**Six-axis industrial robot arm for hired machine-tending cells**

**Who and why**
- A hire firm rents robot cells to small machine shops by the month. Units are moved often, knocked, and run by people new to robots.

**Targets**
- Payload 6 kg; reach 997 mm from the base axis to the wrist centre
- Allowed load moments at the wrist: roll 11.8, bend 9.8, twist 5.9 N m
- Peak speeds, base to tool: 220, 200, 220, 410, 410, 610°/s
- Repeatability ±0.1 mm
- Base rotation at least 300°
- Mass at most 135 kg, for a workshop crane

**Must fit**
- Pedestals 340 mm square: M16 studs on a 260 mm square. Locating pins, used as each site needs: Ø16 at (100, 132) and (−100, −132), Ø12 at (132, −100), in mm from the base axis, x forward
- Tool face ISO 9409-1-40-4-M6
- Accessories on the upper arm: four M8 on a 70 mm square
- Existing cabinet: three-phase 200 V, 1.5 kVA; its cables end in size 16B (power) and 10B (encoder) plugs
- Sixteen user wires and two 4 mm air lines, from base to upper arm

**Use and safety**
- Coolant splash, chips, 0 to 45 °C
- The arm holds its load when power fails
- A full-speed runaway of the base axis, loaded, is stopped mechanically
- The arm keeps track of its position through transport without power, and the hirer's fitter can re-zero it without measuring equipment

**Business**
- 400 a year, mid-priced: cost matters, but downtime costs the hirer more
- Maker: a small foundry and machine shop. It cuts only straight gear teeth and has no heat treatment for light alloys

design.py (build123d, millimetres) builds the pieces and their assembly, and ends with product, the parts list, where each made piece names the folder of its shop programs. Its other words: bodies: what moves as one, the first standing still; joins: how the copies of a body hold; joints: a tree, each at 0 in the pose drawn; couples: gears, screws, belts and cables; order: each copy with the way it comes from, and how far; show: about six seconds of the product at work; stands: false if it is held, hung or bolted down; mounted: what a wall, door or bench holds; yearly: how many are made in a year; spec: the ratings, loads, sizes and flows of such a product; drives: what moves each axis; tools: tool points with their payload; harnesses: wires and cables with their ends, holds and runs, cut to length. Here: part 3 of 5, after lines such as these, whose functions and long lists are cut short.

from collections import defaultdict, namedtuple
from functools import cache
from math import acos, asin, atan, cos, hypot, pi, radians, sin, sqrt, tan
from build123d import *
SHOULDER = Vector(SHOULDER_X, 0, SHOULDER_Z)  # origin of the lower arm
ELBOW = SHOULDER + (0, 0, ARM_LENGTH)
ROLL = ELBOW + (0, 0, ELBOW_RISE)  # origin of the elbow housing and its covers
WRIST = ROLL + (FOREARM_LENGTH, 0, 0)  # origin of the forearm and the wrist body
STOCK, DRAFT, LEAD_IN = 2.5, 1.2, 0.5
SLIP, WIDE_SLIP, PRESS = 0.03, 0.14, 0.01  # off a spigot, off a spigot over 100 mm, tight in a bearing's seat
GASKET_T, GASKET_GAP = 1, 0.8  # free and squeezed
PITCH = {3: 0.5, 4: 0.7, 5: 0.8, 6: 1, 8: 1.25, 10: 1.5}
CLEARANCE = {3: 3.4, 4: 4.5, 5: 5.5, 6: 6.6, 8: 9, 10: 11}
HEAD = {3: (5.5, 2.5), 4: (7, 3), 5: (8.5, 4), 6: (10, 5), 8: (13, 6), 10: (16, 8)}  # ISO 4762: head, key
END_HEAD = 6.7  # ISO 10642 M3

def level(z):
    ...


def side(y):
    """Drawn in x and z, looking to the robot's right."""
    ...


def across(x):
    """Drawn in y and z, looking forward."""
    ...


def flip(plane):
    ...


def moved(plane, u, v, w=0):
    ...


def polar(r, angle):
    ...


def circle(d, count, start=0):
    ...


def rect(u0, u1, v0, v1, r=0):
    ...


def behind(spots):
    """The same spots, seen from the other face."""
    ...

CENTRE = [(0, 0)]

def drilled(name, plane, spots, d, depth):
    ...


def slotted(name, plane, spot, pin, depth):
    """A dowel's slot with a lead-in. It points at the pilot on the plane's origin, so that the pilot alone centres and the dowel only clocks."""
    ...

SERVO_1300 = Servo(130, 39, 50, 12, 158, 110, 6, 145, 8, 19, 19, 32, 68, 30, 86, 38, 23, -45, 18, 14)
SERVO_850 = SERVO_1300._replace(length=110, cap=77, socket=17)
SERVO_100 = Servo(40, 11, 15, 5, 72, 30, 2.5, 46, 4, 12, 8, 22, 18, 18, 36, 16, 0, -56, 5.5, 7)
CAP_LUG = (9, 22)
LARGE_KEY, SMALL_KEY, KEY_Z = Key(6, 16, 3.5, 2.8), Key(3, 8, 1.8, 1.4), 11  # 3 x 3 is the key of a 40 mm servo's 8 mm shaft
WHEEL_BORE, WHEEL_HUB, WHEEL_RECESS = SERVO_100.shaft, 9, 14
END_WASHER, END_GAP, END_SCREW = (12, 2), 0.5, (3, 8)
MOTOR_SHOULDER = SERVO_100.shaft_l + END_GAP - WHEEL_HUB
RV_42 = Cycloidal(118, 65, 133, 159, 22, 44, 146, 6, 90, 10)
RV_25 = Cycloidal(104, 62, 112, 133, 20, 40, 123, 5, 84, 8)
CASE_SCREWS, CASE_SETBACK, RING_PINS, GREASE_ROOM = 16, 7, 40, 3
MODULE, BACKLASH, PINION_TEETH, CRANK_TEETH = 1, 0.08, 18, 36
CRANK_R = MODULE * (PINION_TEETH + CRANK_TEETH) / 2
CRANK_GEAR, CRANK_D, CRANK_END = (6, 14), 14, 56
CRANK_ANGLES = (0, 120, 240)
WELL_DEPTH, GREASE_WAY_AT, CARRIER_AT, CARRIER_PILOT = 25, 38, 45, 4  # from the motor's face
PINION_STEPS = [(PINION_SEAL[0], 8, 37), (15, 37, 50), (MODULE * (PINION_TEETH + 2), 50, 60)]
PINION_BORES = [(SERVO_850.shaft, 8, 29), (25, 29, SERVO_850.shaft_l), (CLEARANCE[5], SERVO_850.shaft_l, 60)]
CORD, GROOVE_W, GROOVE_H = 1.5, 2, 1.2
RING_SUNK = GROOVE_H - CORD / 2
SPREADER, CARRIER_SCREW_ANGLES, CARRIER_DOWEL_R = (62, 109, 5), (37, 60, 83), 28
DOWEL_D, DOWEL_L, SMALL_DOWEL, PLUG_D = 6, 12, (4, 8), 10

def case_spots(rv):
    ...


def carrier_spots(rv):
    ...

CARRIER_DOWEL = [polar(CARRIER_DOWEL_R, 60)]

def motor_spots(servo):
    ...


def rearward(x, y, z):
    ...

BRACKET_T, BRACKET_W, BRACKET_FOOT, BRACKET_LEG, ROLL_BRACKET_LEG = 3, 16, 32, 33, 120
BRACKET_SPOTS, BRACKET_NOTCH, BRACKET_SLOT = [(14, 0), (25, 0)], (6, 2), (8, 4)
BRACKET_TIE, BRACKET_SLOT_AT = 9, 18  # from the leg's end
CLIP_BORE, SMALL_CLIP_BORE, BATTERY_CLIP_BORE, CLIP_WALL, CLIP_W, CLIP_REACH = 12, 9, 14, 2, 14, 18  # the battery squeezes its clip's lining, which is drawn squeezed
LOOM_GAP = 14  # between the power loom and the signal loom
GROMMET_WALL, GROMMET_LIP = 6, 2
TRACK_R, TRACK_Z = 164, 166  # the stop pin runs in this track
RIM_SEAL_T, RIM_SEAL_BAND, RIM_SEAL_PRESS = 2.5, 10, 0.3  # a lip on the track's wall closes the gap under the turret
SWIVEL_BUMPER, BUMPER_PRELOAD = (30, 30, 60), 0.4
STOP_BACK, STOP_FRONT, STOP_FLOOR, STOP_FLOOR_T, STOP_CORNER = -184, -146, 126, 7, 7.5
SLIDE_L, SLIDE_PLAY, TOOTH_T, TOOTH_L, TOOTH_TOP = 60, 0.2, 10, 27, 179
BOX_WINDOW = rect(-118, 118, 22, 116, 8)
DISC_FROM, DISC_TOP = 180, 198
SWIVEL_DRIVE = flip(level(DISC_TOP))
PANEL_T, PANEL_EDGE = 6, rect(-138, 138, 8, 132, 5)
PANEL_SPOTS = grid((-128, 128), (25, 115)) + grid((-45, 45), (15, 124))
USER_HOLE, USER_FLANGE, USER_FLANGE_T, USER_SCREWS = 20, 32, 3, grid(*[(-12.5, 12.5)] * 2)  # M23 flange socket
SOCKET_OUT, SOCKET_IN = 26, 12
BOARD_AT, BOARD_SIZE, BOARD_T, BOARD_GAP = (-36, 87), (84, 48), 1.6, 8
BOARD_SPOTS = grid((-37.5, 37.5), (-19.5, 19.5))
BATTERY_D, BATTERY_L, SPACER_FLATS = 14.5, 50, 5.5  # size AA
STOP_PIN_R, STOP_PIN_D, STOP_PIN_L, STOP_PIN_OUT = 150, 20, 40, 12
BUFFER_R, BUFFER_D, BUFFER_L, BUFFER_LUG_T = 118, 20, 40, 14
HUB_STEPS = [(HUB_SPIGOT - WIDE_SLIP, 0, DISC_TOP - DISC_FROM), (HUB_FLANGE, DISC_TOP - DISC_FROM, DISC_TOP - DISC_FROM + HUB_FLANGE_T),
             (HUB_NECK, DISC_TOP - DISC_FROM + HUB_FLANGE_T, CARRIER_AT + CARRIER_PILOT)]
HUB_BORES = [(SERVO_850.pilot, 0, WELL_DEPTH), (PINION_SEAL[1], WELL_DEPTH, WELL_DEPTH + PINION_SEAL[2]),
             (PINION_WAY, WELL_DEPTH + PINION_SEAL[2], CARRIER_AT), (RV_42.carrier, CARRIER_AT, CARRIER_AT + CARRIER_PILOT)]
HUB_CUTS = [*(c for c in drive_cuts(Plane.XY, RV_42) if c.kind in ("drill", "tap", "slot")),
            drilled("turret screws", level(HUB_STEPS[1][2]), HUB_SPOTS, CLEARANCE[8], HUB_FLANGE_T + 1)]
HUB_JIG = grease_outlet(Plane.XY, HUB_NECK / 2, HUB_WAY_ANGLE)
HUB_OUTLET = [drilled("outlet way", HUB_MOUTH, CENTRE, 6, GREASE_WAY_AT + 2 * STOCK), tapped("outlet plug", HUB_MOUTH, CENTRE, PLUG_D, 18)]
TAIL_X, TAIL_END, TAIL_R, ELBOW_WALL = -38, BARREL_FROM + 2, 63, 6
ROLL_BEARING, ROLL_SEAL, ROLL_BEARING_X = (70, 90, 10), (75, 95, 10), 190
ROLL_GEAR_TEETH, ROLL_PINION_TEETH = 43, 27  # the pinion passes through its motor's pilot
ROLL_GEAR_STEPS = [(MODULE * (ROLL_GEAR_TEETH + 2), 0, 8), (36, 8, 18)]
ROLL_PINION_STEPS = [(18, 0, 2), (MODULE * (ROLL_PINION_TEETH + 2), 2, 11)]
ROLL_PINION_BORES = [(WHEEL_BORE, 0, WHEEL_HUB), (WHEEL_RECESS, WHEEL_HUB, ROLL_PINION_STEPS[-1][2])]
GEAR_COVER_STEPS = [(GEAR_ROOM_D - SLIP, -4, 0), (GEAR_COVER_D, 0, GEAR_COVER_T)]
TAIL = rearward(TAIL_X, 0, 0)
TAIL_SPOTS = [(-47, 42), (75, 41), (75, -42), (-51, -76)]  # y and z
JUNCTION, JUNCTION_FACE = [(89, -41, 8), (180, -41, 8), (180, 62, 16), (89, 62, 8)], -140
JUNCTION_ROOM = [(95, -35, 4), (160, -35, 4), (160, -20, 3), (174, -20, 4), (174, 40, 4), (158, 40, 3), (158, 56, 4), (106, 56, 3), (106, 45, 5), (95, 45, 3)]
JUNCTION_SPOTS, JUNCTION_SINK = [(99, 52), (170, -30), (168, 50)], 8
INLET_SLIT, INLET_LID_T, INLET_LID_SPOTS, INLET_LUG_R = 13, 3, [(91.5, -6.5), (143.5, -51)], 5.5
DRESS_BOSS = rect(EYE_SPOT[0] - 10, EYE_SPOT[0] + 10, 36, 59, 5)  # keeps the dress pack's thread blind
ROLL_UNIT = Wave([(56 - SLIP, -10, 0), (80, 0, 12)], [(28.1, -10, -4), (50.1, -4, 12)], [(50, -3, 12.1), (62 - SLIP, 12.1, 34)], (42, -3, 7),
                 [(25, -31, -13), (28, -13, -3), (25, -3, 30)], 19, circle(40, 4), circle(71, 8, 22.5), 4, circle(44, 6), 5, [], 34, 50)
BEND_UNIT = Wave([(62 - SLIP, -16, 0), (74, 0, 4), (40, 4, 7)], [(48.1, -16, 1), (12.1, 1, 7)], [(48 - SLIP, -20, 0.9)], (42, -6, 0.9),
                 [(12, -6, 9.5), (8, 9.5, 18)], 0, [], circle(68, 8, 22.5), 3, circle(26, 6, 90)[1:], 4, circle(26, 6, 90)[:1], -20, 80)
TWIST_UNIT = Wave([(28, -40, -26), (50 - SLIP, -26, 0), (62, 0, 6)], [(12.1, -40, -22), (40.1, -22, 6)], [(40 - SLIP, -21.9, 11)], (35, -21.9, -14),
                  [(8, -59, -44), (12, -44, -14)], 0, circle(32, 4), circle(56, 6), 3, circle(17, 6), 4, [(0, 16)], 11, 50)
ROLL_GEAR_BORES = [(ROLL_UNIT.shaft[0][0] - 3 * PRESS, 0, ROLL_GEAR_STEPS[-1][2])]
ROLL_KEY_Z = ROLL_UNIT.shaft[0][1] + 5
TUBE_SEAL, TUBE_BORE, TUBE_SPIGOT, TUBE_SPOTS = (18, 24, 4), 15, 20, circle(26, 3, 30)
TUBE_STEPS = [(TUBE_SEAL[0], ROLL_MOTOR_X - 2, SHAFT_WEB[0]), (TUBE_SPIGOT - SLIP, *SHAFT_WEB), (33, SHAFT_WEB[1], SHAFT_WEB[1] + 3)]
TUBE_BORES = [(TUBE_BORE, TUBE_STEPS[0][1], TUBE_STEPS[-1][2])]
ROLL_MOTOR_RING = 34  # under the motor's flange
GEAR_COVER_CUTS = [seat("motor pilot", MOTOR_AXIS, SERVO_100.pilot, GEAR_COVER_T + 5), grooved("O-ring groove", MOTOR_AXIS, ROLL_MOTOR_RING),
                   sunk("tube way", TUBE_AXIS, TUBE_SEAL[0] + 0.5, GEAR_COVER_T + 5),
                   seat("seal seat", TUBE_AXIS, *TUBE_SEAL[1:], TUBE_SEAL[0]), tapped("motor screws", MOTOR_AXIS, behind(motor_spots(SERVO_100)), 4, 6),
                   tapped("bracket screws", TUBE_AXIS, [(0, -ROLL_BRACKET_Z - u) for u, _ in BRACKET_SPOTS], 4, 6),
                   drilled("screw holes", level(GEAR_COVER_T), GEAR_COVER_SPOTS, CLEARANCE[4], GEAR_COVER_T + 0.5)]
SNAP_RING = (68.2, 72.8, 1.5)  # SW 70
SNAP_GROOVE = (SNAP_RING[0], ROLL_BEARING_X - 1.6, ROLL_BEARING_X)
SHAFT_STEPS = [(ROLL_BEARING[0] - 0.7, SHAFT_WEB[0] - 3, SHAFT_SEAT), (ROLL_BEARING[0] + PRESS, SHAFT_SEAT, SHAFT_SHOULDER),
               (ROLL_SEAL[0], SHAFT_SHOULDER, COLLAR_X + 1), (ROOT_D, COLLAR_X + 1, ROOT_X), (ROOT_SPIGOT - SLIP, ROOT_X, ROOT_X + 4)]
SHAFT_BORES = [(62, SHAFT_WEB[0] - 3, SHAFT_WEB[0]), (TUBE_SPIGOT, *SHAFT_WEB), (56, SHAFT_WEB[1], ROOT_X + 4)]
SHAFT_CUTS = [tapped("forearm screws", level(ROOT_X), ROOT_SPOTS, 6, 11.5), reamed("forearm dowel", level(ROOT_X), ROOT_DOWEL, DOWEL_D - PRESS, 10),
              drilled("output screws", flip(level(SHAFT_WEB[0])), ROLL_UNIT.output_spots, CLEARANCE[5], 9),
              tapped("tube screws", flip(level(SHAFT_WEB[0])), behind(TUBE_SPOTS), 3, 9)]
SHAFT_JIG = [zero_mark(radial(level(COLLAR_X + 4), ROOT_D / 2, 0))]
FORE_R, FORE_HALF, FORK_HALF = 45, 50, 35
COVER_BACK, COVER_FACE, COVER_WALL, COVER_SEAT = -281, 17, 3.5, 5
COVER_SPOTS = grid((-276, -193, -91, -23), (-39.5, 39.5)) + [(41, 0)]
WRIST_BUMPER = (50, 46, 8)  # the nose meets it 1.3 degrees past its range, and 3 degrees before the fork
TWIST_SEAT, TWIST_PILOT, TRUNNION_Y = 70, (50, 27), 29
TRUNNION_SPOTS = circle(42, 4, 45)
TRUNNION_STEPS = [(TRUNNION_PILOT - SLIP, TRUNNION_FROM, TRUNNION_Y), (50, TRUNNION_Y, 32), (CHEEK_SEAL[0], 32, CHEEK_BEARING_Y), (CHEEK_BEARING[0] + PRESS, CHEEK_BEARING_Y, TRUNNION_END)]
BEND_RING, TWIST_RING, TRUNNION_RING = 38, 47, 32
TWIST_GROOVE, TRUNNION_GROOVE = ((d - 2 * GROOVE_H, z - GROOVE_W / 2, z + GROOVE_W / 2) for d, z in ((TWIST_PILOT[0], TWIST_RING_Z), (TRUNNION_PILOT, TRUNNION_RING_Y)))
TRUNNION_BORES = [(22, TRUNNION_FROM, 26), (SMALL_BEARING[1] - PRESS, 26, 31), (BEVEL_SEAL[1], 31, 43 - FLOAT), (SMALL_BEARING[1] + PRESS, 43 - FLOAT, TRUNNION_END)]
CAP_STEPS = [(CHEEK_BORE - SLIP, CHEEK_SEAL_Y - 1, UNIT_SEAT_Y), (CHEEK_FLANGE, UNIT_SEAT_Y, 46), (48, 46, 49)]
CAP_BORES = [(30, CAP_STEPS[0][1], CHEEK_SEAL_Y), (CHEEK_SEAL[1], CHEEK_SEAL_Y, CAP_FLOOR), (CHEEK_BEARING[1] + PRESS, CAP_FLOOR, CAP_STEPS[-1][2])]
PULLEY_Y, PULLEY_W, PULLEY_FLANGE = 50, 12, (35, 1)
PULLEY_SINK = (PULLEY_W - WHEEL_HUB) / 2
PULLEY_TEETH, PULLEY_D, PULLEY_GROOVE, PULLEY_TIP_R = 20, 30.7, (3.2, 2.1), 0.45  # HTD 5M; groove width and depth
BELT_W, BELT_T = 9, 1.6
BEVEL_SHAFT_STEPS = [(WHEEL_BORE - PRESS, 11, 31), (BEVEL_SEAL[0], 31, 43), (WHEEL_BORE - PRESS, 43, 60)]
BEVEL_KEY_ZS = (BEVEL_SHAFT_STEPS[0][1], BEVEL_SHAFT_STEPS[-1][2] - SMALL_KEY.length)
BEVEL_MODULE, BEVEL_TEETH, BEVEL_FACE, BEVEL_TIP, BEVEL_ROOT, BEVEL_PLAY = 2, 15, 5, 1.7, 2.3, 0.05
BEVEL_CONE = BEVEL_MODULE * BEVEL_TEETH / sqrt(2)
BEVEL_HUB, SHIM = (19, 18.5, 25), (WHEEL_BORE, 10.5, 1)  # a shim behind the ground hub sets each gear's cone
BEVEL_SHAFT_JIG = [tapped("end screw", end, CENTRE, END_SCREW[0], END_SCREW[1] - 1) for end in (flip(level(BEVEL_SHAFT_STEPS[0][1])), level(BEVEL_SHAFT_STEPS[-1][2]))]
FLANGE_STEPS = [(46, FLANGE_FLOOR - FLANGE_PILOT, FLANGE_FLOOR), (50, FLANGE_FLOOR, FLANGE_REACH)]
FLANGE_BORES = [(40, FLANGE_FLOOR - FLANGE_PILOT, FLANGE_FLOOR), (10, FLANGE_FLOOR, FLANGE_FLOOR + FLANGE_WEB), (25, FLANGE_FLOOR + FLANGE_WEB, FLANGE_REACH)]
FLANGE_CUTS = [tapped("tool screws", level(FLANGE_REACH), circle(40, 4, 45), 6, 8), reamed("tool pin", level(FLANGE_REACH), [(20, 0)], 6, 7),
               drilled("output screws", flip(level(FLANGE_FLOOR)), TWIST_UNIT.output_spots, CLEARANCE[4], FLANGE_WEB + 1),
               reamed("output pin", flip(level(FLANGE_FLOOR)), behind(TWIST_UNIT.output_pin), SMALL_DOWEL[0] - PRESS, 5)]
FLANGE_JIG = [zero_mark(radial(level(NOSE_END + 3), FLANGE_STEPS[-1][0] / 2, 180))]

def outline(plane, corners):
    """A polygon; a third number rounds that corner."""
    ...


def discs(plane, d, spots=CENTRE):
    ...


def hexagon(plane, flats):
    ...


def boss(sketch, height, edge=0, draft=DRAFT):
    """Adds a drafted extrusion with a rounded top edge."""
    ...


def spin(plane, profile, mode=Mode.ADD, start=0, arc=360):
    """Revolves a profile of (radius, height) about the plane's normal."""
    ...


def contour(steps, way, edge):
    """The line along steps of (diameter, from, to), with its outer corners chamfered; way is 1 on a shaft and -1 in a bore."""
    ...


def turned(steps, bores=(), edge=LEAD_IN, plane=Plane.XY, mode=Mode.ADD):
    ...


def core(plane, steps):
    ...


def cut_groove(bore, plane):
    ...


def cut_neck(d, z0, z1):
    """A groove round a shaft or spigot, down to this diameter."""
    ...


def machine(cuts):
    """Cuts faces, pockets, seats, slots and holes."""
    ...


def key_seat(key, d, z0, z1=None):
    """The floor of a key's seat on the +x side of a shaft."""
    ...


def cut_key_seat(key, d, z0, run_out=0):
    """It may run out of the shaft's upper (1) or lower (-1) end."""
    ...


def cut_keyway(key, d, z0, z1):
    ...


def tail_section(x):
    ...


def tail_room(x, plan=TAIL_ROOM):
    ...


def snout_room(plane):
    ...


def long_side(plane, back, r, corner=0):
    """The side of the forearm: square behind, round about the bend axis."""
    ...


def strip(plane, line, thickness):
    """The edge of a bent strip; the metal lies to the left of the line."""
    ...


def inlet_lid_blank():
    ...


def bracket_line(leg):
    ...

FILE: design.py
def make_cable_bracket(leg):
    with BuildPart() as bracket:
        extrude(strip(side(0), bracket_line(leg), BRACKET_T), BRACKET_W / 2, both=True)
        extrude(discs(level(0), CLEARANCE[4], BRACKET_SPOTS), BRACKET_T, mode=Mode.SUBTRACT)
        with BuildSketch(across(0)):
            with Locations((-BRACKET_W / 2, leg - BRACKET_TIE), (BRACKET_W / 2, leg - BRACKET_TIE)):
                Rectangle(2 * BRACKET_NOTCH[1], BRACKET_NOTCH[0])
            with Locations((0, leg - BRACKET_SLOT_AT)):
                Rectangle(*BRACKET_SLOT)
        extrude(amount=BRACKET_T, mode=Mode.SUBTRACT)
    return bracket.part


# ================================================================ gaskets
def gasket(edge, opening, screw, spots):
    with BuildSketch() as blank:
        add(edge)
        add(opening, mode=Mode.SUBTRACT)
        add(discs(Plane.XY, CLEARANCE[screw], spots), mode=Mode.SUBTRACT)
    return blank.sketch


def side_gasket_blank():
    with BuildSketch() as blank:
        add(gasket(long_side(Plane.XY, COVER_BACK, FORE_R, 4), long_side(Plane.XY, COVER_BACK + 7, 34.5, 8), 4, COVER_SPOTS[:-1]))
        with Locations((FORE_R, 0)):
            SlotCenterToCenter(2 * (FORE_R - COVER_SPOTS[-1][0]), CLEARANCE[4], mode=Mode.SUBTRACT)
    return blank.sketch


def tail_gasket_blank():
    return gasket(*(TAIL.to_local_coords(sketch) for sketch in (tail_section(TAIL_X), tail_room(TAIL_X))), 4, behind(TAIL_SPOTS))


def junction_gasket_blank():
    with BuildSketch() as opening:
        add(outline(Plane.XY, JUNCTION_ROOM))
        add(outline(Plane.XY, DRESS_BOSS), mode=Mode.SUBTRACT)
    return gasket(outline(Plane.XY, JUNCTION), opening.sketch, 6, JUNCTION_SPOTS)


def inlet_gasket_blank():
    return gasket(inlet_lid_blank(), snout_room(Plane.XY), 3, INLET_LID_SPOTS)


def plate_gasket_blank():
    return gasket(outline(Plane.XY, PANEL_EDGE), outline(Plane.XY, BOX_WINDOW), 5, PANEL_SPOTS)


def make_gasket(blank):
    with BuildPart() as sheet:
        extrude(blank, GASKET_T)
    return sheet.part


# ================================================================ turned pieces and gears
def tooth_angle(r, teeth, module, play):
    """Half the angle that an involute tooth takes at this radius, in degrees."""
    pitch_r, pressure = module * teeth / 2, radians(20)
    roll = acos(min(1, pitch_r * cos(pressure) / r))
    return ((pi * module / 2 - play) / (2 * pitch_r) + tan(pressure) - pressure - tan(roll) + roll) * 180 / pi


def tooth_gaps(plane, teeth):
    """The gaps of a spur gear that has a tooth on +x."""
    pitch_r = MODULE * teeth / 2
    root, tip = pitch_r - 1.25 * MODULE, pitch_r + 1.1 * MODULE
    start = max(pitch_r * cos(radians(20)), root + 0.25 * MODULE)
    half = [(r, tooth_angle(r, teeth, MODULE, BACKLASH)) for r in (start, pitch_r, tip)]
    left, right = [polar(r, a) for r, a in half], [polar(r, 360 / teeth - a) for r, a in half]
    foot = half[0][1] + 8 * MODULE / root
    with BuildSketch() as gap:
        with BuildLine():
            ThreePointArc(*left)
            Polyline(left[-1], polar(tip + MODULE, 180 / teeth), right[-1])
            ThreePointArc(*right[::-1])
            Polyline(right[0], polar(root, 360 / teeth - foot), polar(root, foot), left[0])
        make_face()
    with BuildSketch(plane) as gaps:
        with PolarLocations(0, teeth):
            add(gap.sketch)
    return gaps.sketch


def cut_teeth(teeth, z0, z1):
    extrude(tooth_gaps(level(z0), teeth), z1 - z0, dir=(0, 0, 1), mode=Mode.SUBTRACT)


SMALL_EDGE = 0.3


def make_swivel_hub():
    with BuildPart() as hub:
        turned(HUB_STEPS, HUB_BORES)
        machine(HUB_CUTS + HUB_JIG + HUB_OUTLET)
    return hub.part


def make_input_pinion():
    with BuildPart() as pinion:
        turned(PINION_STEPS, edge=SMALL_EDGE)
        extrude(discs(level(PINION_STEPS[-1][1]), PINION_STEPS[-1][0]), 1)
        core(level(0), PINION_BORES)
        chamfer(pinion.faces().sort_by(Axis.Z)[0].inner_wires()[0].edges(), SMALL_EDGE)
        cut_keyway(LARGE_KEY, *PINION_BORES[0])
        cut_teeth(PINION_TEETH, *PINION_STEPS[-1][1:])
    return pinion.part


def spur_gear(steps, bores, teeth):
    with BuildPart() as gear:
        turned(steps, bores, SMALL_EDGE)
        cut_teeth(teeth, *max(steps)[1:])
        cut_keyway(SMALL_KEY, *min(bores))
    return gear.part


def make_roll_gear():
    return spur_gear(ROLL_GEAR_STEPS, ROLL_GEAR_BORES, ROLL_GEAR_TEETH)


def make_roll_pinion():
    return spur_gear(ROLL_PINION_STEPS, ROLL_PINION_BORES, ROLL_PINION_TEETH)


def make_gear_cover():
    with BuildPart() as cover:
        turned(GEAR_COVER_STEPS)
        machine(GEAR_COVER_CUTS)
    return cover.part


def make_roll_shaft():
    with BuildPart() as shaft:
        turned(SHAFT_STEPS, SHAFT_BORES)
        cut_neck(*SNAP_GROOVE)
        machine(SHAFT_CUTS + SHAFT_JIG)
    return shaft.part


def make_guide_tube():
    with BuildPart() as tube:
        turned(TUBE_STEPS, TUBE_BORES)
        machine(TUBE_CUTS)
    return tube.part


def make_trunnion():
    with BuildPart() as trunnion:
        turned(TRUNNION_STEPS, TRUNNION_BORES, SMALL_EDGE)
        cut_neck(*TRUNNION_GROOVE)
        machine(TRUNNION_CUTS)
    return trunnion.part


def make_bearing_cap():
    with BuildPart() as cap:
        turned(CAP_STEPS, CAP_BORES, SMALL_EDGE)
        machine(CAP_CUTS)
    return cap.part


def make_bevel_shaft():
    with BuildPart() as shaft:
        turned(BEVEL_SHAFT_STEPS, edge=SMALL_EDGE)
        for z, way in zip(BEVEL_KEY_ZS, (-1, 1)):
            cut_key_seat(SMALL_KEY, WHEEL_BORE, z, way)
        machine(BEVEL_SHAFT_JIG)
    return shaft.part


TUBE_CUTS = [drilled("screw holes", level(TUBE_STEPS[-1][2]), TUBE_SPOTS, CLEARANCE[3], 3.5)]
TRUNNION_CUTS = [drilled("screw holes", flip(level(TRUNNION_Y)), TRUNNION_SPOTS, CLEARANCE[3], 3.5)]
CAP_CUTS = [drilled("screw holes", level(CAP_STEPS[1][2]), BEND_UNIT.case_spots, CLEARANCE[3], 4.5)]
PULLEY_STEPS = [(PULLEY_FLANGE[0], 0, PULLEY_FLANGE[1]), (PULLEY_D, PULLEY_FLANGE[1], PULLEY_W)]
PULLEY_BORES = [(WHEEL_RECESS, 0, PULLEY_SINK), (WHEEL_BORE, PULLEY_SINK, PULLEY_W - PULLEY_SINK), (WHEEL_RECESS, PULLEY_W - PULLEY_SINK, PULLEY_W)]


def tooth_tip():
    """Where the tip radius leaves the pulley's outside, and where it runs into the groove that lies on +x."""
    width, depth = PULLEY_GROOVE
    groove, reach, apart = Vector(PULLEY_D / 2 - depth + width / 2, 0), PULLEY_D / 2 - PULLEY_TIP_R, width / 2 + PULLEY_TIP_R
    x = (reach**2 - apart**2 + groove.X**2) / (2 * groove.X)
    centre = Vector(x, sqrt(reach**2 - x**2))
    return centre * (PULLEY_D / 2 / reach), groove + (centre - groove) * (width / 2 / apart)


def make_pulley():
    """One flange: the two pulleys of a belt face each other's way, and guide both its edges."""
    land, flank = tooth_tip()
    with BuildSketch() as groove:
        with BuildLine():
            RadiusArc(land, flank, PULLEY_TIP_R)
            root = RadiusArc(flank, (PULLEY_D / 2 - PULLEY_GROOVE[1], 0), -PULLEY_GROOVE[0] / 2)
            Polyline(root @ 1, (1.1 * land.X, 0), land * 1.1, land)
        make_face()
        mirror(about=Plane.XZ)
    with BuildPart() as pulley:
        turned(PULLEY_STEPS, PULLEY_BORES, SMALL_EDGE)
        with BuildSketch(level(PULLEY_FLANGE[1])):
            with PolarLocations(0, PULLEY_TEETH):
                add(groove.sketch)
        extrude(amount=PULLEY_W, mode=Mode.SUBTRACT)
        cut_keyway(SMALL_KEY, *min(PULLEY_BORES))
    return pulley.part


def on_cone(height, along=BEVEL_CONE):
    """Radius and z of a point above the pitch cone of a mitre gear, whose apex is the origin."""
    height *= along / BEVEL_CONE
    return (along + height) / sqrt(2), (along - height) / sqrt(2)


def bevel_flank(height):
    """Half the gap's width on the back cone, this far above the pitch line: a spherical involute."""
    pitch = pi / 4
    base = asin(sin(pitch) * cos(radians(20)))
    half_gap = 0

    def unwound(angle):
        angle = max(angle, base)
        return acos(cos(angle) / cos(base)) / sin(base) - acos(tan(base) / tan(angle))

    r, z = on_cone(height)
    for _ in range(5):
        cone = atan(r / z / cos(half_gap))
        half_gap = (pi / 2 + BEVEL_PLAY / BEVEL_MODULE) / BEVEL_TEETH + unwound(cone) - unwound(pitch)
    return r * tan(half_gap)


def bevel_blank():
    """The turned outside, from the small end of the teeth to the hub."""
    toe, (hub, back, end) = BEVEL_CONE - BEVEL_FACE, BEVEL_HUB
    tip = on_cone(BEVEL_TIP)
    return [on_cone(BEVEL_TIP, toe), tip, (tip[0], tip[1] + 1), (tip[0] + tip[1] + 1 - back, back), (hub / 2, back), (hub / 2, end)]

def bevel_gap():
    flank = [(bevel_flank(h), h) for h in (-BEVEL_ROOT, -1.3, -0.8, -0.3, 0.7, BEVEL_TIP)]
    with BuildPart() as gap:
        for size in (0.5, 1.2):
            with BuildSketch(Plane((size * on_cone(0)[0], 0, size * on_cone(0)[1]), (0, -1, 0), (1, 0, 1))):
                right, left = ([(way * w * size, h * size) for w, h in flank] for way in (1, -1))
                with BuildLine():
                    Polyline(left[1], left[0], right[0], right[1])
                    for points in (left, right):
                        ThreePointArc(*points[1:4])
                        ThreePointArc(*points[3:])
                    Polyline(right[-1], *((way * right[-1][0], 9 * size) for way in (1, -1)), left[-1])
                make_face()
        loft(ruled=True)
    return gap.part


def make_bevel_gear():
    blank = bevel_blank()
    with BuildPart() as gear:
        spin(level(0), blank + contour([(WHEEL_BORE, blank[0][1], blank[-1][1])], -1, SMALL_EDGE)[::-1])
        with PolarLocations(0, BEVEL_TEETH):
            add(bevel_gap(), mode=Mode.SUBTRACT)
        cut_keyway(SMALL_KEY, WHEEL_BORE, blank[0][1], blank[-1][1])
    return gear.part


def make_tool_flange():
    with BuildPart() as flange:
        turned(FLANGE_STEPS, FLANGE_BORES)
        machine(FLANGE_CUTS + FLANGE_JIG)
    return flange.part


SLIDE_PLAN = rect(STOP_BACK + SLIDE_PLAY, STOP_FRONT - SLIDE_PLAY, -SLIDE_L / 2, SLIDE_L / 2, 2)
TOOTH_PLAN = rect(STOP_FRONT - TOOTH_T, STOP_FRONT - SLIDE_PLAY, -TOOTH_L / 2, TOOTH_L / 2, LEAD_IN)


def make_stop_slide():
    with BuildPart() as slide:
        for plan, top in ((SLIDE_PLAN, TRACK_Z - SLIDE_PLAY), (TOOTH_PLAN, TOOTH_TOP)):
            extrude(outline(level(STOP_FLOOR), plan), top - STOP_FLOOR)
    return slide.part


def make_encoder_board():
    with BuildPart() as board:
        with BuildSketch():
            Rectangle(*BOARD_SIZE)
            with Locations(*BOARD_SPOTS):
                Circle(1.6, mode=Mode.SUBTRACT)
        extrude(amount=BOARD_T)
    return board.part


# ================================================================ bought units
def motor_room(s):
    """From and to of the rotor's magnets and of the brake."""
    brake = (4 - s.length, 4 - s.length + s.brake_l)
    return (brake[1] + 2, -s.flange), brake


def make_stator(s):
    half = s.frame / 2
    quarter = [(half, s.flat), (s.notch, s.flat), (s.flat, s.notch), (s.flat, half)]
    magnets, brake = motor_room(s)
    with BuildPart() as stator:
        extrude(outline(level(-s.length), [(x * c - y * n, x * n + y * c) for c, n in ((1, 0), (0, 1), (-1, 0), (0, -1)) for x, y in quarter]), s.length - s.flange)
        fillet(stator.edges().filter_by(Axis.Z), s.frame / 60)
        spin(level(-s.length), [(0, 0), (0.45 * s.frame, 0), (s.frame, 0.15 * s.frame), (s.frame, s.length), (0, s.length)], Mode.INTERSECT)
        with BuildSketch(level(-s.flange)):
            Rectangle(s.frame, s.frame)
            Circle(s.bolts / 2 + 1.2 * s.screw, mode=Mode.INTERSECT)
            with Locations(*motor_spots(s)):
                Circle(CLEARANCE[s.screw] / 2, mode=Mode.SUBTRACT)
        extrude(amount=s.flange)
        turned([(s.pilot - SLIP, -1, s.pilot_h)])
        back = rearward(-half, 0, s.socket_z)
        if s.frame > 60:  # M23 or M17 power socket, M12 encoder socket
            for way, d in ((1, s.socket), (-1, 12)):
                turned([(d + 9, 0, 3), (d, 3, s.socket_h)], plane=moved(back, way * s.socket_y, 0))
        else:
            extrude(outline(back, rect(-10, 10, -9, 9, 1)), s.socket_h)
        core(level(0), [(s.shaft + 0.1, -s.length, brake[0]), (s.rotor * 1.5, *brake), (s.shaft + 0.1, brake[1], magnets[0] - 0.1),
                        (s.rotor + 1, magnets[0] - 0.1, magnets[1] + 0.1), (s.neck + 0.1, magnets[1] + 0.1, s.pilot_h)])
    return stator.part


def end_thread(s):
    """Size and depth of the thread in a motor shaft's end."""
    return (5, 15) if s.frame > 60 else (END_SCREW[0], END_SCREW[1] - 1)


def make_rotor(s):
    magnets, _ = motor_room(s)
    d, depth = end_thread(s)
    with BuildPart() as rotor:
        turned([(s.shaft, -s.length - s.cap_l / 2, magnets[0]), (s.rotor, *magnets), (s.shaft, magnets[1], s.shaft_l)], edge=SMALL_EDGE)
        if s.frame > 60:
            cut_key_seat(LARGE_KEY, s.shaft, KEY_Z)
        else:
            turned([(s.neck, magnets[1] - 1, MOTOR_SHOULDER)], edge=SMALL_EDGE)
            cut_key_seat(SMALL_KEY, s.shaft, s.shaft_l - SMALL_KEY.length, 1)
        core(level(s.shaft_l), [(d, -depth, 0)])
    return rotor.part


def make_brake(s):
    _, brake = motor_room(s)
    with BuildPart() as coil:
        turned([(s.rotor * 1.5, *brake)], [(s.shaft + 0.5, *brake)])
    return coil.part


def make_encoder(s):
    with BuildPart() as cap:
        spin(level(-s.length), [(0, -s.cap_l), (s.cap / 2, -s.cap_l, 2), (s.cap / 2, 0), (s.cap / 2 - 3, 0), (s.cap / 2 - 3, 3 - s.cap_l), (0, 3 - s.cap_l)])
        if s is SERVO_1300:  # the lugs of the cap's screws
            for spot in circle(s.cap + CAP_LUG[0] / 2, 4, 45):
                boss(discs(flip(level(-s.length)), CAP_LUG[0], [spot]), CAP_LUG[1], 1)
    return cap.part


def make_key(size):
    with BuildPart() as key:
        extrude(key_seat(size, 0, 0), size.width)
    return key.part


def o_ring_bores(rv):
    """On the carrier's face and under the case's flange."""
    return rv.carrier - 8, rv.body + 1


DISC_BORE = 2 * CRANK_R + CRANK_D + 11


def make_case(rv):
    """With the ring of pins and the rims of the two cycloidal discs."""
    ends = (CASE_SETBACK, rv.flange_from, rv.flange_to, rv.length - CASE_SETBACK)
    with BuildPart() as case:
        turned(list(zip((rv.body - WIDE_SLIP, rv.flange, rv.body - WIDE_SLIP), ends, ends[1:])), list(zip((rv.carrier + 0.2, DISC_BORE + 0.2, rv.carrier + 0.2), ends, ends[1:])))
        extrude(discs(level(rv.flange_from), CLEARANCE[rv.case_screw], case_spots(rv)), rv.flange_to - rv.flange_from, mode=Mode.SUBTRACT)
        cut_groove(o_ring_bores(rv)[1], level(rv.flange_to))
    return case.part


def make_carrier(rv):
    """With the inner races of the main bearings."""
    ends = (0, rv.flange_from - 0.1, rv.flange_to + 0.1, rv.length)
    cranks = [polar(CRANK_R, a) for a in CRANK_ANGLES]
    with BuildPart() as carrier:
        turned(list(zip((rv.carrier - SLIP, DISC_BORE, rv.carrier - SLIP), ends, ends[1:])), [(24, 0, rv.length)])
        extrude(discs(level(0), MODULE * (CRANK_TEETH + 4), cranks), CRANK_GEAR[1] + 1, mode=Mode.SUBTRACT)
        for spot in cranks:
            core(moved(level(0), *spot), [(CRANK_D + 0.1, CRANK_GEAR[1], 23.9), (CRANK_D + 8.1, 23.9, 40.1), (CRANK_D + 0.1, 40.1, CRANK_END + 1)])
        extrude(discs(level(0), rv.carrier_screw, carrier_spots(rv)), 18, mode=Mode.SUBTRACT)
        extrude(discs(level(0), DOWEL_D, CARRIER_DOWEL), DOWEL_L / 2, mode=Mode.SUBTRACT)
        cut_groove(o_ring_bores(rv)[0], level(0))
    return carrier.part


def make_crank():
    with BuildPart() as crank:
        turned([(MODULE * (CRANK_TEETH + 2), *CRANK_GEAR), (CRANK_D, CRANK_GEAR[1], 24), (CRANK_D + 8, 24, 40), (CRANK_D, 40, CRANK_END)], edge=0)
        cut_teeth(CRANK_TEETH, *CRANK_GEAR)
    return crank.part


def flange_of(unit):
    return max(unit.case)[2]


def output_holes(unit):
    """From and to of the threads in a strain-wave unit's output."""
    return unit.output_face, unit.output_face + (2 * unit.output_screw + 0.5) * (1 if unit.output_face < 0 else -1)


def make_wave_case(unit):
    """The circular spline and the outer ring of the crossed-roller bearing."""
    with BuildPart() as case:
        turned(unit.case, unit.bores, SMALL_EDGE)
        extrude(discs(level(0), CLEARANCE[unit.case_screw], unit.case_spots), flange_of(unit), mode=Mode.SUBTRACT)
        if unit.ports:  # grease passes through the input end
            extrude(discs(level(0), 3, unit.ports), unit.case[0][1], mode=Mode.SUBTRACT)
        if unit is TWIST_UNIT:
            cut_neck(*TWIST_GROOVE)
    return case.part


def make_flexspline(unit):
    face, floor = output_holes(unit)
    with BuildPart() as cup:
        turned(unit.output, edge=SMALL_EDGE)
        core(level(0), [(unit.cam[0] + 0.2, unit.cam[1] - 0.1, unit.cam[2] + 0.1)])
        if unit.hollow:
            core(level(0), [(unit.shaft[-1][0] + 0.1, unit.cam[1], face)])
        if not unit.ports:  # grease comes in through the output
            core(level(0), [(WHEEL_BORE, face, unit.cam[1])])
            cut_groove(BEND_RING, level(face))
        extrude(discs(level(face), unit.output_screw, unit.output_spots), floor - face, mode=Mode.SUBTRACT)
        mouth, pins = (level(face), unit.output_pin) if face > 0 else (flip(level(face)), behind(unit.output_pin))
        machine([slotted("dowel slot", mouth, spot, SMALL_DOWEL[0], SMALL_DOWEL[1] / 2 + 1) for spot in pins])
    return cup.part


def input_end(unit):
    """Where a strain-wave unit's input shaft ends, and the way it points."""
    return (unit.shaft[0][1], -1) if unit.output_face > 0 else (unit.shaft[-1][2], 1)


def make_wave_generator(unit):
    end, way = input_end(unit)
    d, depth = end_thread(SERVO_100)
    with BuildPart() as generator:
        turned(unit.shaft, edge=SMALL_EDGE)
        turned([unit.cam], edge=SMALL_EDGE)
        if unit.hollow:
            core(level(0), [(unit.hollow, end, unit.shaft[-1][2])])
            cut_key_seat(SMALL_KEY, unit.shaft[0][0], ROLL_KEY_Z)
        else:
            cut_key_seat(SMALL_KEY, WHEEL_BORE, min(end, end - way * SMALL_KEY.length), way)
            core(level(end), [(d, -depth, depth)])
    return generator.part


def make_belt(centres):
    """The back of a toothed belt; its teeth are left off"""
    with BuildPart() as belt:
        with BuildSketch():
            with Locations((-centres / 2, 0)):
                SlotCenterToCenter(centres, PULLEY_D + 2 * BELT_T)
                SlotCenterToCenter(centres, PULLEY_D, mode=Mode.SUBTRACT)
        extrude(amount=BELT_W)
    return belt.part


def make_ring(bore, outside, width, edge=SMALL_EDGE):
    with BuildPart() as ring:
        turned([(outside, 0, width)], [(bore, 0, width)] if bore else (), edge)
    return ring.part


def race_parting(size):
    return size[0] + 0.32 * (size[1] - size[0])


def make_race(size, outer):
    bore, outside, width = size
    return make_ring(race_parting(size) + 0.1, outside, width) if outer else make_ring(bore, race_parting(size), width)


def make_roll_race(outer):
    """The balls are drawn as a collar on the inner ring"""
    (bore, outside, width), parting = ROLL_BEARING, race_parting(ROLL_BEARING)
    ends = (0, width / 4, 3 * width / 4, width)
    raceway = [(d + 0.1 * outer, z0, z1) for d, z0, z1 in zip((parting, (bore + outside + width) / 2, parting), ends, ends[1:])]
    with BuildPart() as race:
        if outer:
            turned([(outside, 0, width)], raceway, SMALL_EDGE)
        else:
            turned(raceway, [(bore, 0, width)], SMALL_EDGE)
    return race.part


def make_lip_seal(bore, outside, width):
    r0, r1 = bore / 2, outside / 2
    skin = min(1.5, (r1 - r0) / 3.5)
    with BuildPart() as seal:
        spin(level(0), [(r0 + 0.7 * skin, 0), (r1, 0), (r1, width), (r1 - skin, width), (r1 - skin, skin), (r0 + 1.5 * skin, skin),
                        (r0 + skin, width - 0.7 * skin), (r0, width - 0.7 * skin), (r0, width - 1.7 * skin)])
    return seal.part


def make_rim_seal():
    inside, band, tip = TRACK_R - RIM_SEAL_T, TRACK_Z + RIM_SEAL_BAND, DISC_FROM + RIM_SEAL_PRESS
    with BuildPart() as seal:
        spin(level(0), [(inside, TRACK_Z), (TRACK_R, TRACK_Z), (TRACK_R, band - 1), (TRACK_R - 1, band), (TRACK_R + 1, tip), (TRACK_R - 0.2, tip), (inside, band)])
    return seal.part


def make_snap_ring():
    with BuildPart() as ring:
        spin(level(0), rect(SNAP_RING[0] / 2, SNAP_RING[1] / 2, 0, SNAP_RING[2]), arc=352)
    return ring.part


def make_o_ring(bore):
    with BuildPart() as ring:
        Torus((bore + CORD) / 2, CORD / 2)
    return ring.part


def make_screw(d, length):
    head, key = HEAD[d]
    with BuildPart() as screw:
        spin(level(0), [(0, -length), (d / 2, -length), (d / 2, 0), (head / 2, 0), (head / 2, 0.9 * d), (head / 2 - 0.1 * d, d), (0, d)])
        extrude(hexagon(level(d), key), -0.55 * d, mode=Mode.SUBTRACT)
    return screw.part


def make_end_screw():
    d, length = END_SCREW
    with BuildPart() as screw:
        spin(level(0), [(0, -length), (d / 2, -length), (d / 2, (d - END_HEAD) / 2), (END_HEAD / 2, 0), (0, 0)])
        extrude(hexagon(level(0), 2), -1.1, mode=Mode.SUBTRACT)
    return screw.part


def make_end_washer():
    (d, t), hole = END_WASHER, CLEARANCE[END_SCREW[0]]
    with BuildPart() as washer:
        spin(level(0), [(hole / 2, 0), (d / 2, 0), (d / 2, t - LEAD_IN), (d / 2 - LEAD_IN, t), (END_HEAD / 2, t), (hole / 2, t - (END_HEAD - hole) / 2)])
    return washer.part


def make_set_screw(d, length):
    with BuildPart() as screw:
        spin(level(0), [(0, -length), (0.38 * d, -length), (d / 2, 0.12 * d - length), (d / 2, 0), (0, 0)])
        extrude(hexagon(level(0), d / 2), -d / 2, mode=Mode.SUBTRACT)
    return screw.part


def make_nipple():
    with BuildPart() as nipple:
        turned([(6, -5, 0), (4.5, 0, 6), (6.5, 6, 9)], [(1.5, -5, 9)], SMALL_EDGE)
        extrude(hexagon(level(0), 7), 3)
    return nipple.part


BUFFER_STUD, BUFFER_NOSE = (8, 13), (14, 4)


def make_buffer():
    (stud, stud_l), (nose, nose_l) = BUFFER_STUD, BUFFER_NOSE
    with BuildPart() as buffer:
        spin(level(0), [(0, -stud_l), (stud / 2, -stud_l), (stud / 2, 0), (BUFFER_D / 2, 0), (BUFFER_D / 2, BUFFER_L, 2), (nose / 2, BUFFER_L),
                        (nose / 2, BUFFER_L + nose_l, 2), (0, BUFFER_L + nose_l)])
    return buffer.part


def make_bumper(length, width, height):
    with BuildPart() as bumper:
        boss(outline(level(0), rect(-length / 2, length / 2, -width / 2, width / 2, 3)), height, 1.5)
    return bumper.part


def make_grommet(size):
    ends = (-GROMMET_WALL - GROMMET_LIP, -GROMMET_WALL, 0, GROMMET_LIP)
    with BuildPart() as grommet:
        turned(list(zip((size.hole + 3, size.hole, size.lips), ends, ends[1:])), edge=0.8)
        for way, bore in zip((1, -1), size.bores):
            core(moved(level(0), way * LOOM_GAP / 2, 0), [(bore, ends[0], ends[-1])])
    return grommet.part


def make_clip(bore):
    """A rubber-lined P-clip: its screw at the origin, its eye toward -x."""
    eye = moved(side(0), -CLIP_REACH, bore / 2 + CLIP_WALL)
    with BuildPart() as clip:
        extrude(outline(level(0), rect(-CLIP_REACH, CLIP_W / 2, -CLIP_W / 2, CLIP_W / 2, 2)), CLIP_WALL)
        extrude(discs(eye, bore + 2 * CLIP_WALL - 0.2), CLIP_W / 2, both=True)
        extrude(discs(eye, bore), CLIP_W, both=True, mode=Mode.SUBTRACT)
        core(level(0), [(CLEARANCE[5], 0, CLIP_WALL)])
    return clip.part


def make_panel_socket(kind):
    """A heavy-duty bulkhead housing with its insert."""
    with BuildPart() as socket:
        with BuildSketch():
            RectangleRounded(*kind.flange, 4)
            with Locations(*kind.screws):
                Circle(CLEARANCE[4] / 2, mode=Mode.SUBTRACT)
        extrude(amount=4)
        for size, z, height, mode in ((2, 0, SOCKET_OUT, Mode.ADD), (-1, 0, -SOCKET_IN, Mode.ADD), (-4, SOCKET_OUT, -14, Mode.SUBTRACT)):
            with BuildSketch(level(z)):
                RectangleRounded(kind.cut[0] + size, kind.cut[1] + size, 3)
            extrude(amount=height, mode=mode)
    return socket.part


USER_IN, UNION_IN, UNION_OUT, GREASE_UNION_OUT, REST_L = 9, 12, 24, 12, 15


def make_user_socket():
    with BuildPart() as socket:
        with BuildSketch():
            RectangleRounded(USER_FLANGE, USER_FLANGE, 3)
            with Locations(*USER_SCREWS):
                Circle(CLEARANCE[3] / 2, mode=Mode.SUBTRACT)
        extrude(amount=USER_FLANGE_T)
        turned([(USER_HOLE - 0.4, -USER_IN, 0), (25, 0, 7), (28, 7, 16)], edge=1)
    return socket.part


def make_air_union():
    with BuildPart() as union:
        turned([(10, -UNION_IN, 0), (15, 0, UNION_OUT)])
        extrude(hexagon(level(UNION_OUT), 17), -12)
        core(level(0), [(4, -UNION_IN, UNION_OUT)])
    return union.part


def make_grease_union():
    with BuildPart() as union:
        turned([(6, -5, 0), (8, 0, GREASE_UNION_OUT)], edge=SMALL_EDGE)
        extrude(hexagon(level(0), 10), 6)
        core(level(0), [(2.5, -5, GREASE_UNION_OUT)])
    return union.part


def make_bulkhead_nipple():
    with BuildPart() as nipple:
        turned([(10, -UNION_IN, 0), (4.5, 0, 10), (6.5, 10, 13)], edge=SMALL_EDGE)
        extrude(hexagon(level(0), 13), 6)
        core(level(0), [(2.5, -UNION_IN, 4), (1.5, 4, 13)])
    return nipple.part


def make_spacer(length):
    with BuildPart() as spacer:
        extrude(hexagon(level(0), SPACER_FLATS), length)
        extrude(discs(level(0), 3), -PANEL_T)
        core(level(length), [(3, -6, 0)])
    return spacer.part


# ================================================================ where every copy sits, and in what order it is fitted
PLACES, BODIES, PIECES = defaultdict(list), defaultdict(list), {}
JOINS, JOINTS, COUPLES, DRIVES = [], [], [], []
GREEN = "#35805f paint"
X, Y, Z = Vector(1, 0, 0), Vector(0, 1, 0), Vector(0, 0, 1)
OVER = Rot(180, 0, 0)


def made(name, material, finish):
    PIECES[name] = {"folder": name.lower().replace(" ", "_"), "material": material, "finish": finish}


def bought(name, what, finish=None, **more):
    PIECES[name] = {"bought": what, **({"finish": finish} if finish else {}), **more}


def thread(d, spot, z0, z1, male=False):
    return {"male": male, "d": d, "pitch": PITCH[d], "from": [*spot, z0], "to": [*spot, z1]}


def fit(piece, body, *places):
    """Places copies of a piece on a body, and gives their names."""
    names = [f"{piece}-{len(PLACES[piece]) + k + 1}" for k in range(len(places))]
    PLACES[piece] += places
    BODIES[body] += names
    return names


def copies(piece, shape):
    return [place * shape for place in PLACES[piece]]


def up(place):
    return Plane(place).z_dir


def put(names, way=None, travel=60, path=None):
    if path:
        return {"put": names, "path": [list(move) for move in path]}
    return {"put": names, **({"from": [round(v, 6) for v in way], "travel": travel} if way else {})}


def group(name, steps, way=None, travel=60, path=None):
    return [{"group": name, "steps": steps}, put(["@" + name], way, travel, path)]


def join(first, second, how="press"):
    JOINS.append([first[0], second[0], how])


# Screws are class 12.9; those of the drives go in with thread locker, which is listed as no join
def screws(d, length, body, face, spots=CENTRE, path=None):
    """The step that drives cap screws whose heads bear on this face."""
    bought(f"Screw M{d}x{length}", f"ISO4762 M{d}x{length}", "blackened steel")
    return put(fit(f"Screw M{d}x{length}", body, *(face * Pos(*spot) for spot in spots)), up(face), length + 2, path)


def keyed(body, shaft, z, d=WHEEL_BORE, piece="Small key"):
    """The step that lays a key in its seat."""
    return put(fit(piece, body, shaft * Pos(d / 2, 0, z)), Plane(shaft).x_dir, 4)


def wheel(copy, body, end, gap=END_GAP):
    """The steps that key a wheel on a shaft's end, which looks along z, and screw it home."""
    return [keyed(body, end, -SMALL_KEY.length), put(copy, up(end), 20), put(fit("End washer", body, end * Pos(0, 0, gap)), up(end), 10),
            put(fit("End screw", body, end * Pos(0, 0, gap + END_WASHER[1])), up(end), 10)]


def gasketed(piece, body, casting, face):
    """The step that sticks an adhesive-backed gasket on its upright face; it is squeezed equally from both sides."""
    sheet = fit(piece, body, face * Pos(0, 0, (GASKET_GAP - GASKET_T) / 2))
    join(sheet, casting, "glue")
    return put(sheet, up(face), 30)


def o_ring(bore, body, place, z):
    return fit(f"O-ring {bore}", body, place * Pos(0, 0, z))


def hinge(name, on, moves, at, axis, span=None):
    JOINTS.append({"name": name, "type": "hinge", "on": on, "moves": moves, "at": list(at), "axis": list(axis), **({"range": span} if span else {})})


def bearing(name, place, outer_body, inner_body):
    return fit(f"{name} outer ring", outer_body, place), fit(f"{name} inner ring", inner_body, place)


# The A356 castings are heat-treated to T6 before they are machined, which their steps leave out
for piece, material, finish in (
        ("Base", "cast iron", GREEN), *((n, "aluminium A356", GREEN) for n in ("Turret", "Lower arm", "Elbow housing", "Tail cover", "Junction box", "Forearm", "Side cover", "Wrist body")),
        *((n, "steel DC01", GREEN) for n in ("Cover top", "Right skirt", "Left skirt", "Rear skirt", "Connector plate", "Inlet lid")),
        *((n, "steel DC01", "zinc steel") for n in ("Motor plate", "Cable bracket", "Roll bracket")),
        *((n, "case-hardening steel 16MnCr5", "steel") for n in ("Input pinion", "Roll gear", "Roll pinion", "Bevel gear")),
        *((n, "aluminium 6061-T6", "aluminium") for n in ("Swivel hub", "Bearing cap", "Pulley", "Gear cover")),
        *((n, "rubber NBR", "black rubber") for n in ("Side gasket", "Tail gasket", "Junction gasket", "Inlet gasket", "Plate gasket")),
        ("Roll shaft", "steel C45", GREEN), *((n, "steel C45", "steel") for n in ("Trunnion", "Bevel shaft", "Guide tube")),
        *((n, "alloy steel 42CrMo4", "blackened steel") for n in ("RV42 spreader", "RV25 spreader", "Tool flange", "Stop slide")),
        ("Stop lid", "mild steel S235", GREEN), ("Encoder board", "FR4", "green plastic")):
    made(piece, material, finish)
for motor, s, rating, grams in (("1300 W", SERVO_1300, "8.3 N m, 10 A, up to 3000 rpm", 8600), ("850 W", SERVO_850, "5.4 N m, 7 A, up to 3000 rpm", 6600),
                                  ("100 W", SERVO_100, "0.32 N m, 0.9 A, up to 5500 rpm", 600)):
    what = f"AC servo motor 200 V {motor}, {rating}, {s.frame} mm frame, with shaft seal, 24 V holding brake and absolute encoder"
    paint = GREEN if s.frame > 60 else "black paint"
    bought(f"{motor} stator", what, paint, grams=0.58 * grams)
    bought(f"{motor} rotor", what, "steel", grams=0.24 * grams, threads=[thread(end_thread(s)[0], (0, 0), s.shaft_l, s.shaft_l - end_thread(s)[1])])
    bought(f"{motor} brake", what, "blackened steel", grams=0.14 * grams)
    bought(f"{motor} encoder", what, paint, grams=0.04 * grams)
for size, rv, rating, grams in (("RV42", RV_42, 412, 6300), ("RV25", RV_25, 245, 3800)):
    what = f"two-stage cycloidal reducer, size {size}, {rating} N m, with angular-contact main bearings and output seal"
    bought(f"{size} case", what, GREEN, material="steel", grams=0.35 * grams)
    bought(f"{size} carrier", what, "steel", material="steel", grams=0.59 * grams, threads=[thread(rv.carrier_screw, spot, 0, 18) for spot in carrier_spots(rv)])
    bought(f"{size} crank", what, "blackened steel", material="steel", grams=0.02 * grams)
for bore in (*o_ring_bores(RV_42), *o_ring_bores(RV_25), ROLL_MOTOR_RING, BEND_RING, TWIST_RING, TRUNNION_RING):
    bought(f"O-ring {bore}", f"ORING {bore}x{CORD}")
for axis, unit, size, grams in (("Roll", ROLL_UNIT, "17, hollow shaft, 21 N m", 1000), ("Bend", BEND_UNIT, "17, flat type, 15 N m", 560), ("Twist", TWIST_UNIT, "14, 7 N m", 560)):
    what = f"strain wave reducer {unit.ratio}:1, size {size}, with input bearings and a sealed crossed-roller output bearing"
    bought(f"{axis} circular spline", what, "steel", material="steel", grams=0.45 * grams)
    bought(f"{axis} flexspline", what, "blackened steel", material="steel", grams=0.4 * grams, threads=[thread(unit.output_screw, spot, *output_holes(unit)) for spot in unit.output_spots])
    tip, way = input_end(unit)
    bought(f"{axis} wave generator", what, "steel", material="steel", grams=0.15 * grams,
           threads=[thread(END_SCREW[0], (0, 0), tip, tip - way * end_thread(SERVO_100)[1])] * (not unit.hollow))
for ring in ("outer", "inner"):
    bought(f"688 {ring} ring", "BEARING 688")
    bought(f"6805 {ring} ring", "ball bearing 6805-2RS, 25 x 37 x 7", "steel", material="steel", grams=11)
    bought(f"6814 {ring} ring", "ball bearing 6814-2RS C4, 70 x 90 x 10", "steel", material="steel", grams=67)
bought("Pinion seal", "rotary shaft seal 32 x 45 x 7 FKM", "black rubber", material="rubber FKM", grams=10)
bought("Roll seal", "rotary shaft seal 75 x 95 x 10 NBR", "black rubber", material="rubber NBR", grams=40)
bought("Tube seal", "shaft sealing ring G 18 x 24 x 4 NBR", "black rubber", material="rubber NBR", grams=2)
bought("Bevel seal", "shaft sealing ring G 10 x 14 x 3 NBR", "black rubber", material="rubber NBR", grams=0.5)
bought("Cheek seal", "shaft sealing ring G 28 x 35 x 4 NBR", "black rubber", material="rubber NBR", grams=3)
bought("Snap ring", "snap ring for shafts SW 70, a circlip without lugs", "blackened steel", material="spring steel", grams=6, flexible=True)
bought("Small key", "parallel key DIN 6885 A 3 x 3 x 8", "steel", material="steel", grams=0.5)
bought("End washer", "countersunk shaft-end washer 12 x 2 for M3", "blackened steel", material="steel", grams=1.4)
for piece, finish in (("End screw", "blackened steel"), ("Lid screw", GREEN)):
    bought(piece, "ISO10642 M{}x{}".format(*END_SCREW), finish)
bought("Shim", "precision shim ring 8 x 10.5 x 1, picked in steps of 0.05", "steel", material="steel", grams=0.3)
bought("Spacer ring", "precision spacer ring 8 x 10.5 x 3.5", "steel", material="steel", grams=1)
bought("Small dowel", "ISO2338 {}x{}".format(*SMALL_DOWEL))
bought("Key", "parallel key DIN 6885 A 6 x 6 x 16", "steel", material="steel", grams=4)
bought("Dowel", f"ISO2338 {DOWEL_D}x{DOWEL_L}")
bought("Stop pin", f"ISO2338 {STOP_PIN_D}x{STOP_PIN_L}")
bought("Grease plug", f"ISO4026 M{PLUG_D}x{PLUG_D}")  # set with thread sealant
bought("Grease nipple", "grease nipple DIN 71412 A M6", "zinc steel", material="steel", grams=3, threads=[thread(6, (0, 0), 0, -5, True)])
bought("Grease union", "high-pressure push-in union for 4 mm grease tube, M6", "brass", material="brass", grams=6, threads=[thread(6, (0, 0), 0, -5, True)])
bought("Bulkhead nipple", "bulkhead grease nipple DIN 71412 with push-in for 4 mm tube, M10", "zinc steel", material="steel", grams=14, threads=[thread(10, (0, 0), 0, -UNION_IN, True)])
bought("Buffer", "solid polyurethane stop buffer 20 x 44, 90 Shore A, with M8 stud", GREEN, material="TPU", grams=24, threads=[thread(BUFFER_STUD[0], (0, 0), 0, -BUFFER_STUD[1], True)])
bought("Wrist bumper", "self-adhesive polyurethane bumper {} x {} x {}".format(*WRIST_BUMPER), GREEN, material="TPU", grams=21)
bought("Swivel bumper", "self-adhesive solid polyurethane bumper {} x {} x {}, 95 Shore A".format(*SWIVEL_BUMPER), "black rubber", material="TPU", grams=58)
bought("Rim seal", "self-adhesive NBR lip seal strip 2.5 x 14, spliced to a ring of 328 mm", "black rubber", material="rubber NBR", grams=38)
bought("Grommet", "split grommet for two 12 mm cables in a 32 mm hole", "#2c6a4f plastic", material="rubber NBR", grams=8)
bought("Small grommet", "split grommet for a 7 and a 5 mm cable in a 32 mm hole", "black rubber", material="rubber NBR", grams=10)
for piece, bore, grams in (("Cable clip", CLIP_BORE, 11), ("Small cable clip", SMALL_CLIP_BORE, 9), ("Battery clip", BATTERY_CLIP_BORE, 12)):
    bought(piece, f"rubber-lined P-clip {bore} mm, DIN 3016", "zinc steel", material="steel", grams=grams)
bought("Power socket", "heavy-duty modular bulkhead connector size 16B, 12 crimp poles of 40 A, 24 of 10 A and two earth terminals, 250 V, coded", "grey paint", grams=280)
bought("Encoder socket", "heavy-duty bulkhead connector size 10B, 42 crimp poles, screened, coded", "grey paint", grams=170)
bought("User socket", "M23 flange socket, 17 poles, with cap, and a 2 x 8 header behind", GREEN, grams=60)
bought("Air union", "push-in bulkhead union for 4 mm hose, M10", GREEN, material="brass", grams=40, threads=[thread(10, (0, 0), 0, -UNION_IN, True)])
for piece, length, material, finish, grams in (("Spacer", BOARD_GAP, "brass", "brass", 2), ("Battery rest", REST_L, "nylon", "white plastic", 0.5)):
    bought(piece, f"{material} hexagon spacer M3 x {length}, male-female", finish, material=material, grams=grams,
           threads=[thread(3, (0, 0), 0, -PANEL_T, True), thread(3, (0, 0), length, length - 6)])
bought("Battery", "encoder battery pack 3.6 V 2 Ah, sleeved primary cell ER6V, with fuse and lead", "#5a3d8a plastic", grams=20)

base = fit("Base", "base", Pos())
turret, hub = fit("Turret", "turret", Pos()), fit("Swivel hub", "turret", SWIVEL_DRIVE.location)
arm = fit("Lower arm", "lower arm", Pos(SHOULDER))
housing = fit("Elbow housing", "elbow housing", Pos(ROLL))
forearm = fit("Forearm", "forearm", Pos(WRIST))
wrist = fit("Wrist body", "wrist", Pos(WRIST))
hinge("swivel", "base", "turret", (0, 0, DISC_FROM), Z, [-170, 170])
hinge("shoulder", "turret", "lower arm", SHOULDER, Y, [-80, 133])
hinge("elbow", "lower arm", "elbow housing", ELBOW, -Y, [-85, 135])
hinge("roll", "elbow housing", "forearm", ROLL, X, [-180, 180])
hinge("bend", "forearm", "wrist", WRIST, -Y, [-45, 225])
hinge("twist", "wrist", "flange", WRIST, -Z, [-360, 360])


def servo(size, axis, body, place, phase=0):
    """A motor's stator, rotor, brake and encoder; the rotor is a body of its own."""
    hinge(f"{axis} rotor", body, f"{axis} rotor", place.position, up(place))
    return [*fit(f"{size} stator", body, place), *fit(f"{size} rotor", f"{axis} rotor", place * Rot(0, 0, phase)),
            *fit(f"{size} brake", body, place), *fit(f"{size} encoder", body, place)]


def drive(axis, motor, rated, peak, speed, **more):
    DRIVES.append({"joint": axis, "by": motor[:2], "rated": rated, "peak": peak, "speed": speed, "brake": True, **more})


Steps = namedtuple("Steps", "reducer seal carrier motor")

def main_axis(axis, face, motor_size, size, rv, wall, motor_body, case_body, way, ratings, path=None):
    """Motor, pinion and cycloidal reducer: 36 / 18 x 40 = 80 to 1. The carrier stays with the motor."""
    rotor, inward, front = f"{axis} rotor", up(face), face * Pos(0, 0, CARRIER_AT)
    case, carrier = fit(f"{size} case", case_body, front), fit(f"{size} carrier", motor_body, front)
    motor = servo(motor_size, axis, motor_body, face)
    pinion = fit("Input pinion", rotor, face)
    cranks = []
    for k, angle in enumerate(CRANK_ANGLES, 1):
        name, place = f"{axis} crank {k}", front * Pos(*polar(CRANK_R, angle)) * Rot(0, 0, 180 / CRANK_TEETH)
        cranks += fit(f"{size} crank", name, place)
        hinge(name, motor_body, name, place.position, inward)
        COUPLES.append({"follows": name, "drive": axis, "ratio": way * RING_PINS, "between": [cranks[-1], (case if axis == "shoulder" else carrier)[0]], "unit": True})
    COUPLES.append({"follows": rotor, "drive": f"{axis} crank 1", "ratio": -CRANK_TEETH / PINION_TEETH, "between": [pinion[0], cranks[0]]})
    drive(axis, motor, *ratings)
    seal = fit("Pinion seal", motor_body, face * Pos(0, 0, WELL_DEPTH))
    dowel = fit("Dowel", motor_body, front * Pos(*CARRIER_DOWEL[0], -DOWEL_L / 2))
    # Lip seals and m6 pins are sold oversize, and drawn at their nominal size
    join(seal, wall)
    join(dowel, carrier)
    well = face * Pos(0, 0, WELL_DEPTH - SPREADER[2]) * OVER
    rings = [o_ring(bore, body, front, z) for bore, body, z in zip(o_ring_bores(rv), (motor_body, case_body), (RING_SUNK, rv.flange_to - RING_SUNK))]
    return Steps(
        [put(rings[1], -inward, 90), *group(f"{axis} reducer", [put(case + carrier + cranks), put(dowel, -inward, 20)], -inward, 110),
         screws(rv.case_screw, 5 * rv.case_screw + 5, case_body, front * Pos(0, 0, rv.flange_from) * OVER, case_spots(rv)), put(rings[0], -inward, 40)],
        [put(seal, -inward, 60)],
        [put(fit(f"{size} spreader", motor_body, well * OVER), -inward, 40, path), screws(rv.carrier_screw, 40, motor_body, well, carrier_spots(rv), path)],
        [*group(f"{axis} motor", [put(motor), keyed(rotor, face, KEY_Z, SERVO_850.shaft, "Key"), put(pinion, inward, 40), screws(5, 40, rotor, face * Pos(0, 0, PINION_STEPS[-1][2]))], -inward, 110, path),
         screws(8, 30, motor_body, face * Pos(0, 0, -SERVO_850.flange) * OVER, motor_spots(SERVO_850), path and [Z * 135, path[1] + path[-1]])])


def grease_plug(body, origin, jig, sunk_by=0):
    place = origin * jig[-1].plane.offset(-sunk_by).location
    return put(fit("Grease plug", body, place), up(place), 12 + sunk_by)


def nipple(body, place):
    return put(fit("Grease nipple", body, place), up(place), 12)


def bracket(body, place, piece="Cable bracket", length=10):
    return [put(fit(piece, body, place), up(place), 20), screws(4, length, body, place * Pos(0, 0, BRACKET_T), BRACKET_SPOTS)]


# A clip's screw is in truth tightened only once the harness lies in the clip
def clip(piece, body, place, length=10, path=None):
    return [put(fit(piece, body, place), up(place), 50, path), screws(5, length, body, place * Pos(0, 0, CLIP_WALL))]


def fittings(body, face, user, air):
    return [put(fit("User socket", body, face * Pos(*user)), up(face), 20), screws(3, 8, body, face * Pos(*user, USER_FLANGE_T), USER_SCREWS),
            *(put(fit("Air union", body, face * Pos(*spot)), up(face), 20) for spot in air)]


def wave_unit(axis, unit, place, case_body, output_body, way):
    name = axis.lower()
    parts = [*fit(f"{axis} circular spline", case_body, place), *fit(f"{axis} flexspline", output_body, place),
             *fit(f"{axis} wave generator", f"{name} input", place * Rot(0, 0, -90 * (unit is TWIST_UNIT)))]
    hinge(f"{name} input", case_body, f"{name} input", place.position, up(place))
    COUPLES.append({"follows": f"{name} input", "drive": name, "ratio": -way * unit.ratio, "between": [parts[2], parts[1]], "unit": True})
    return parts
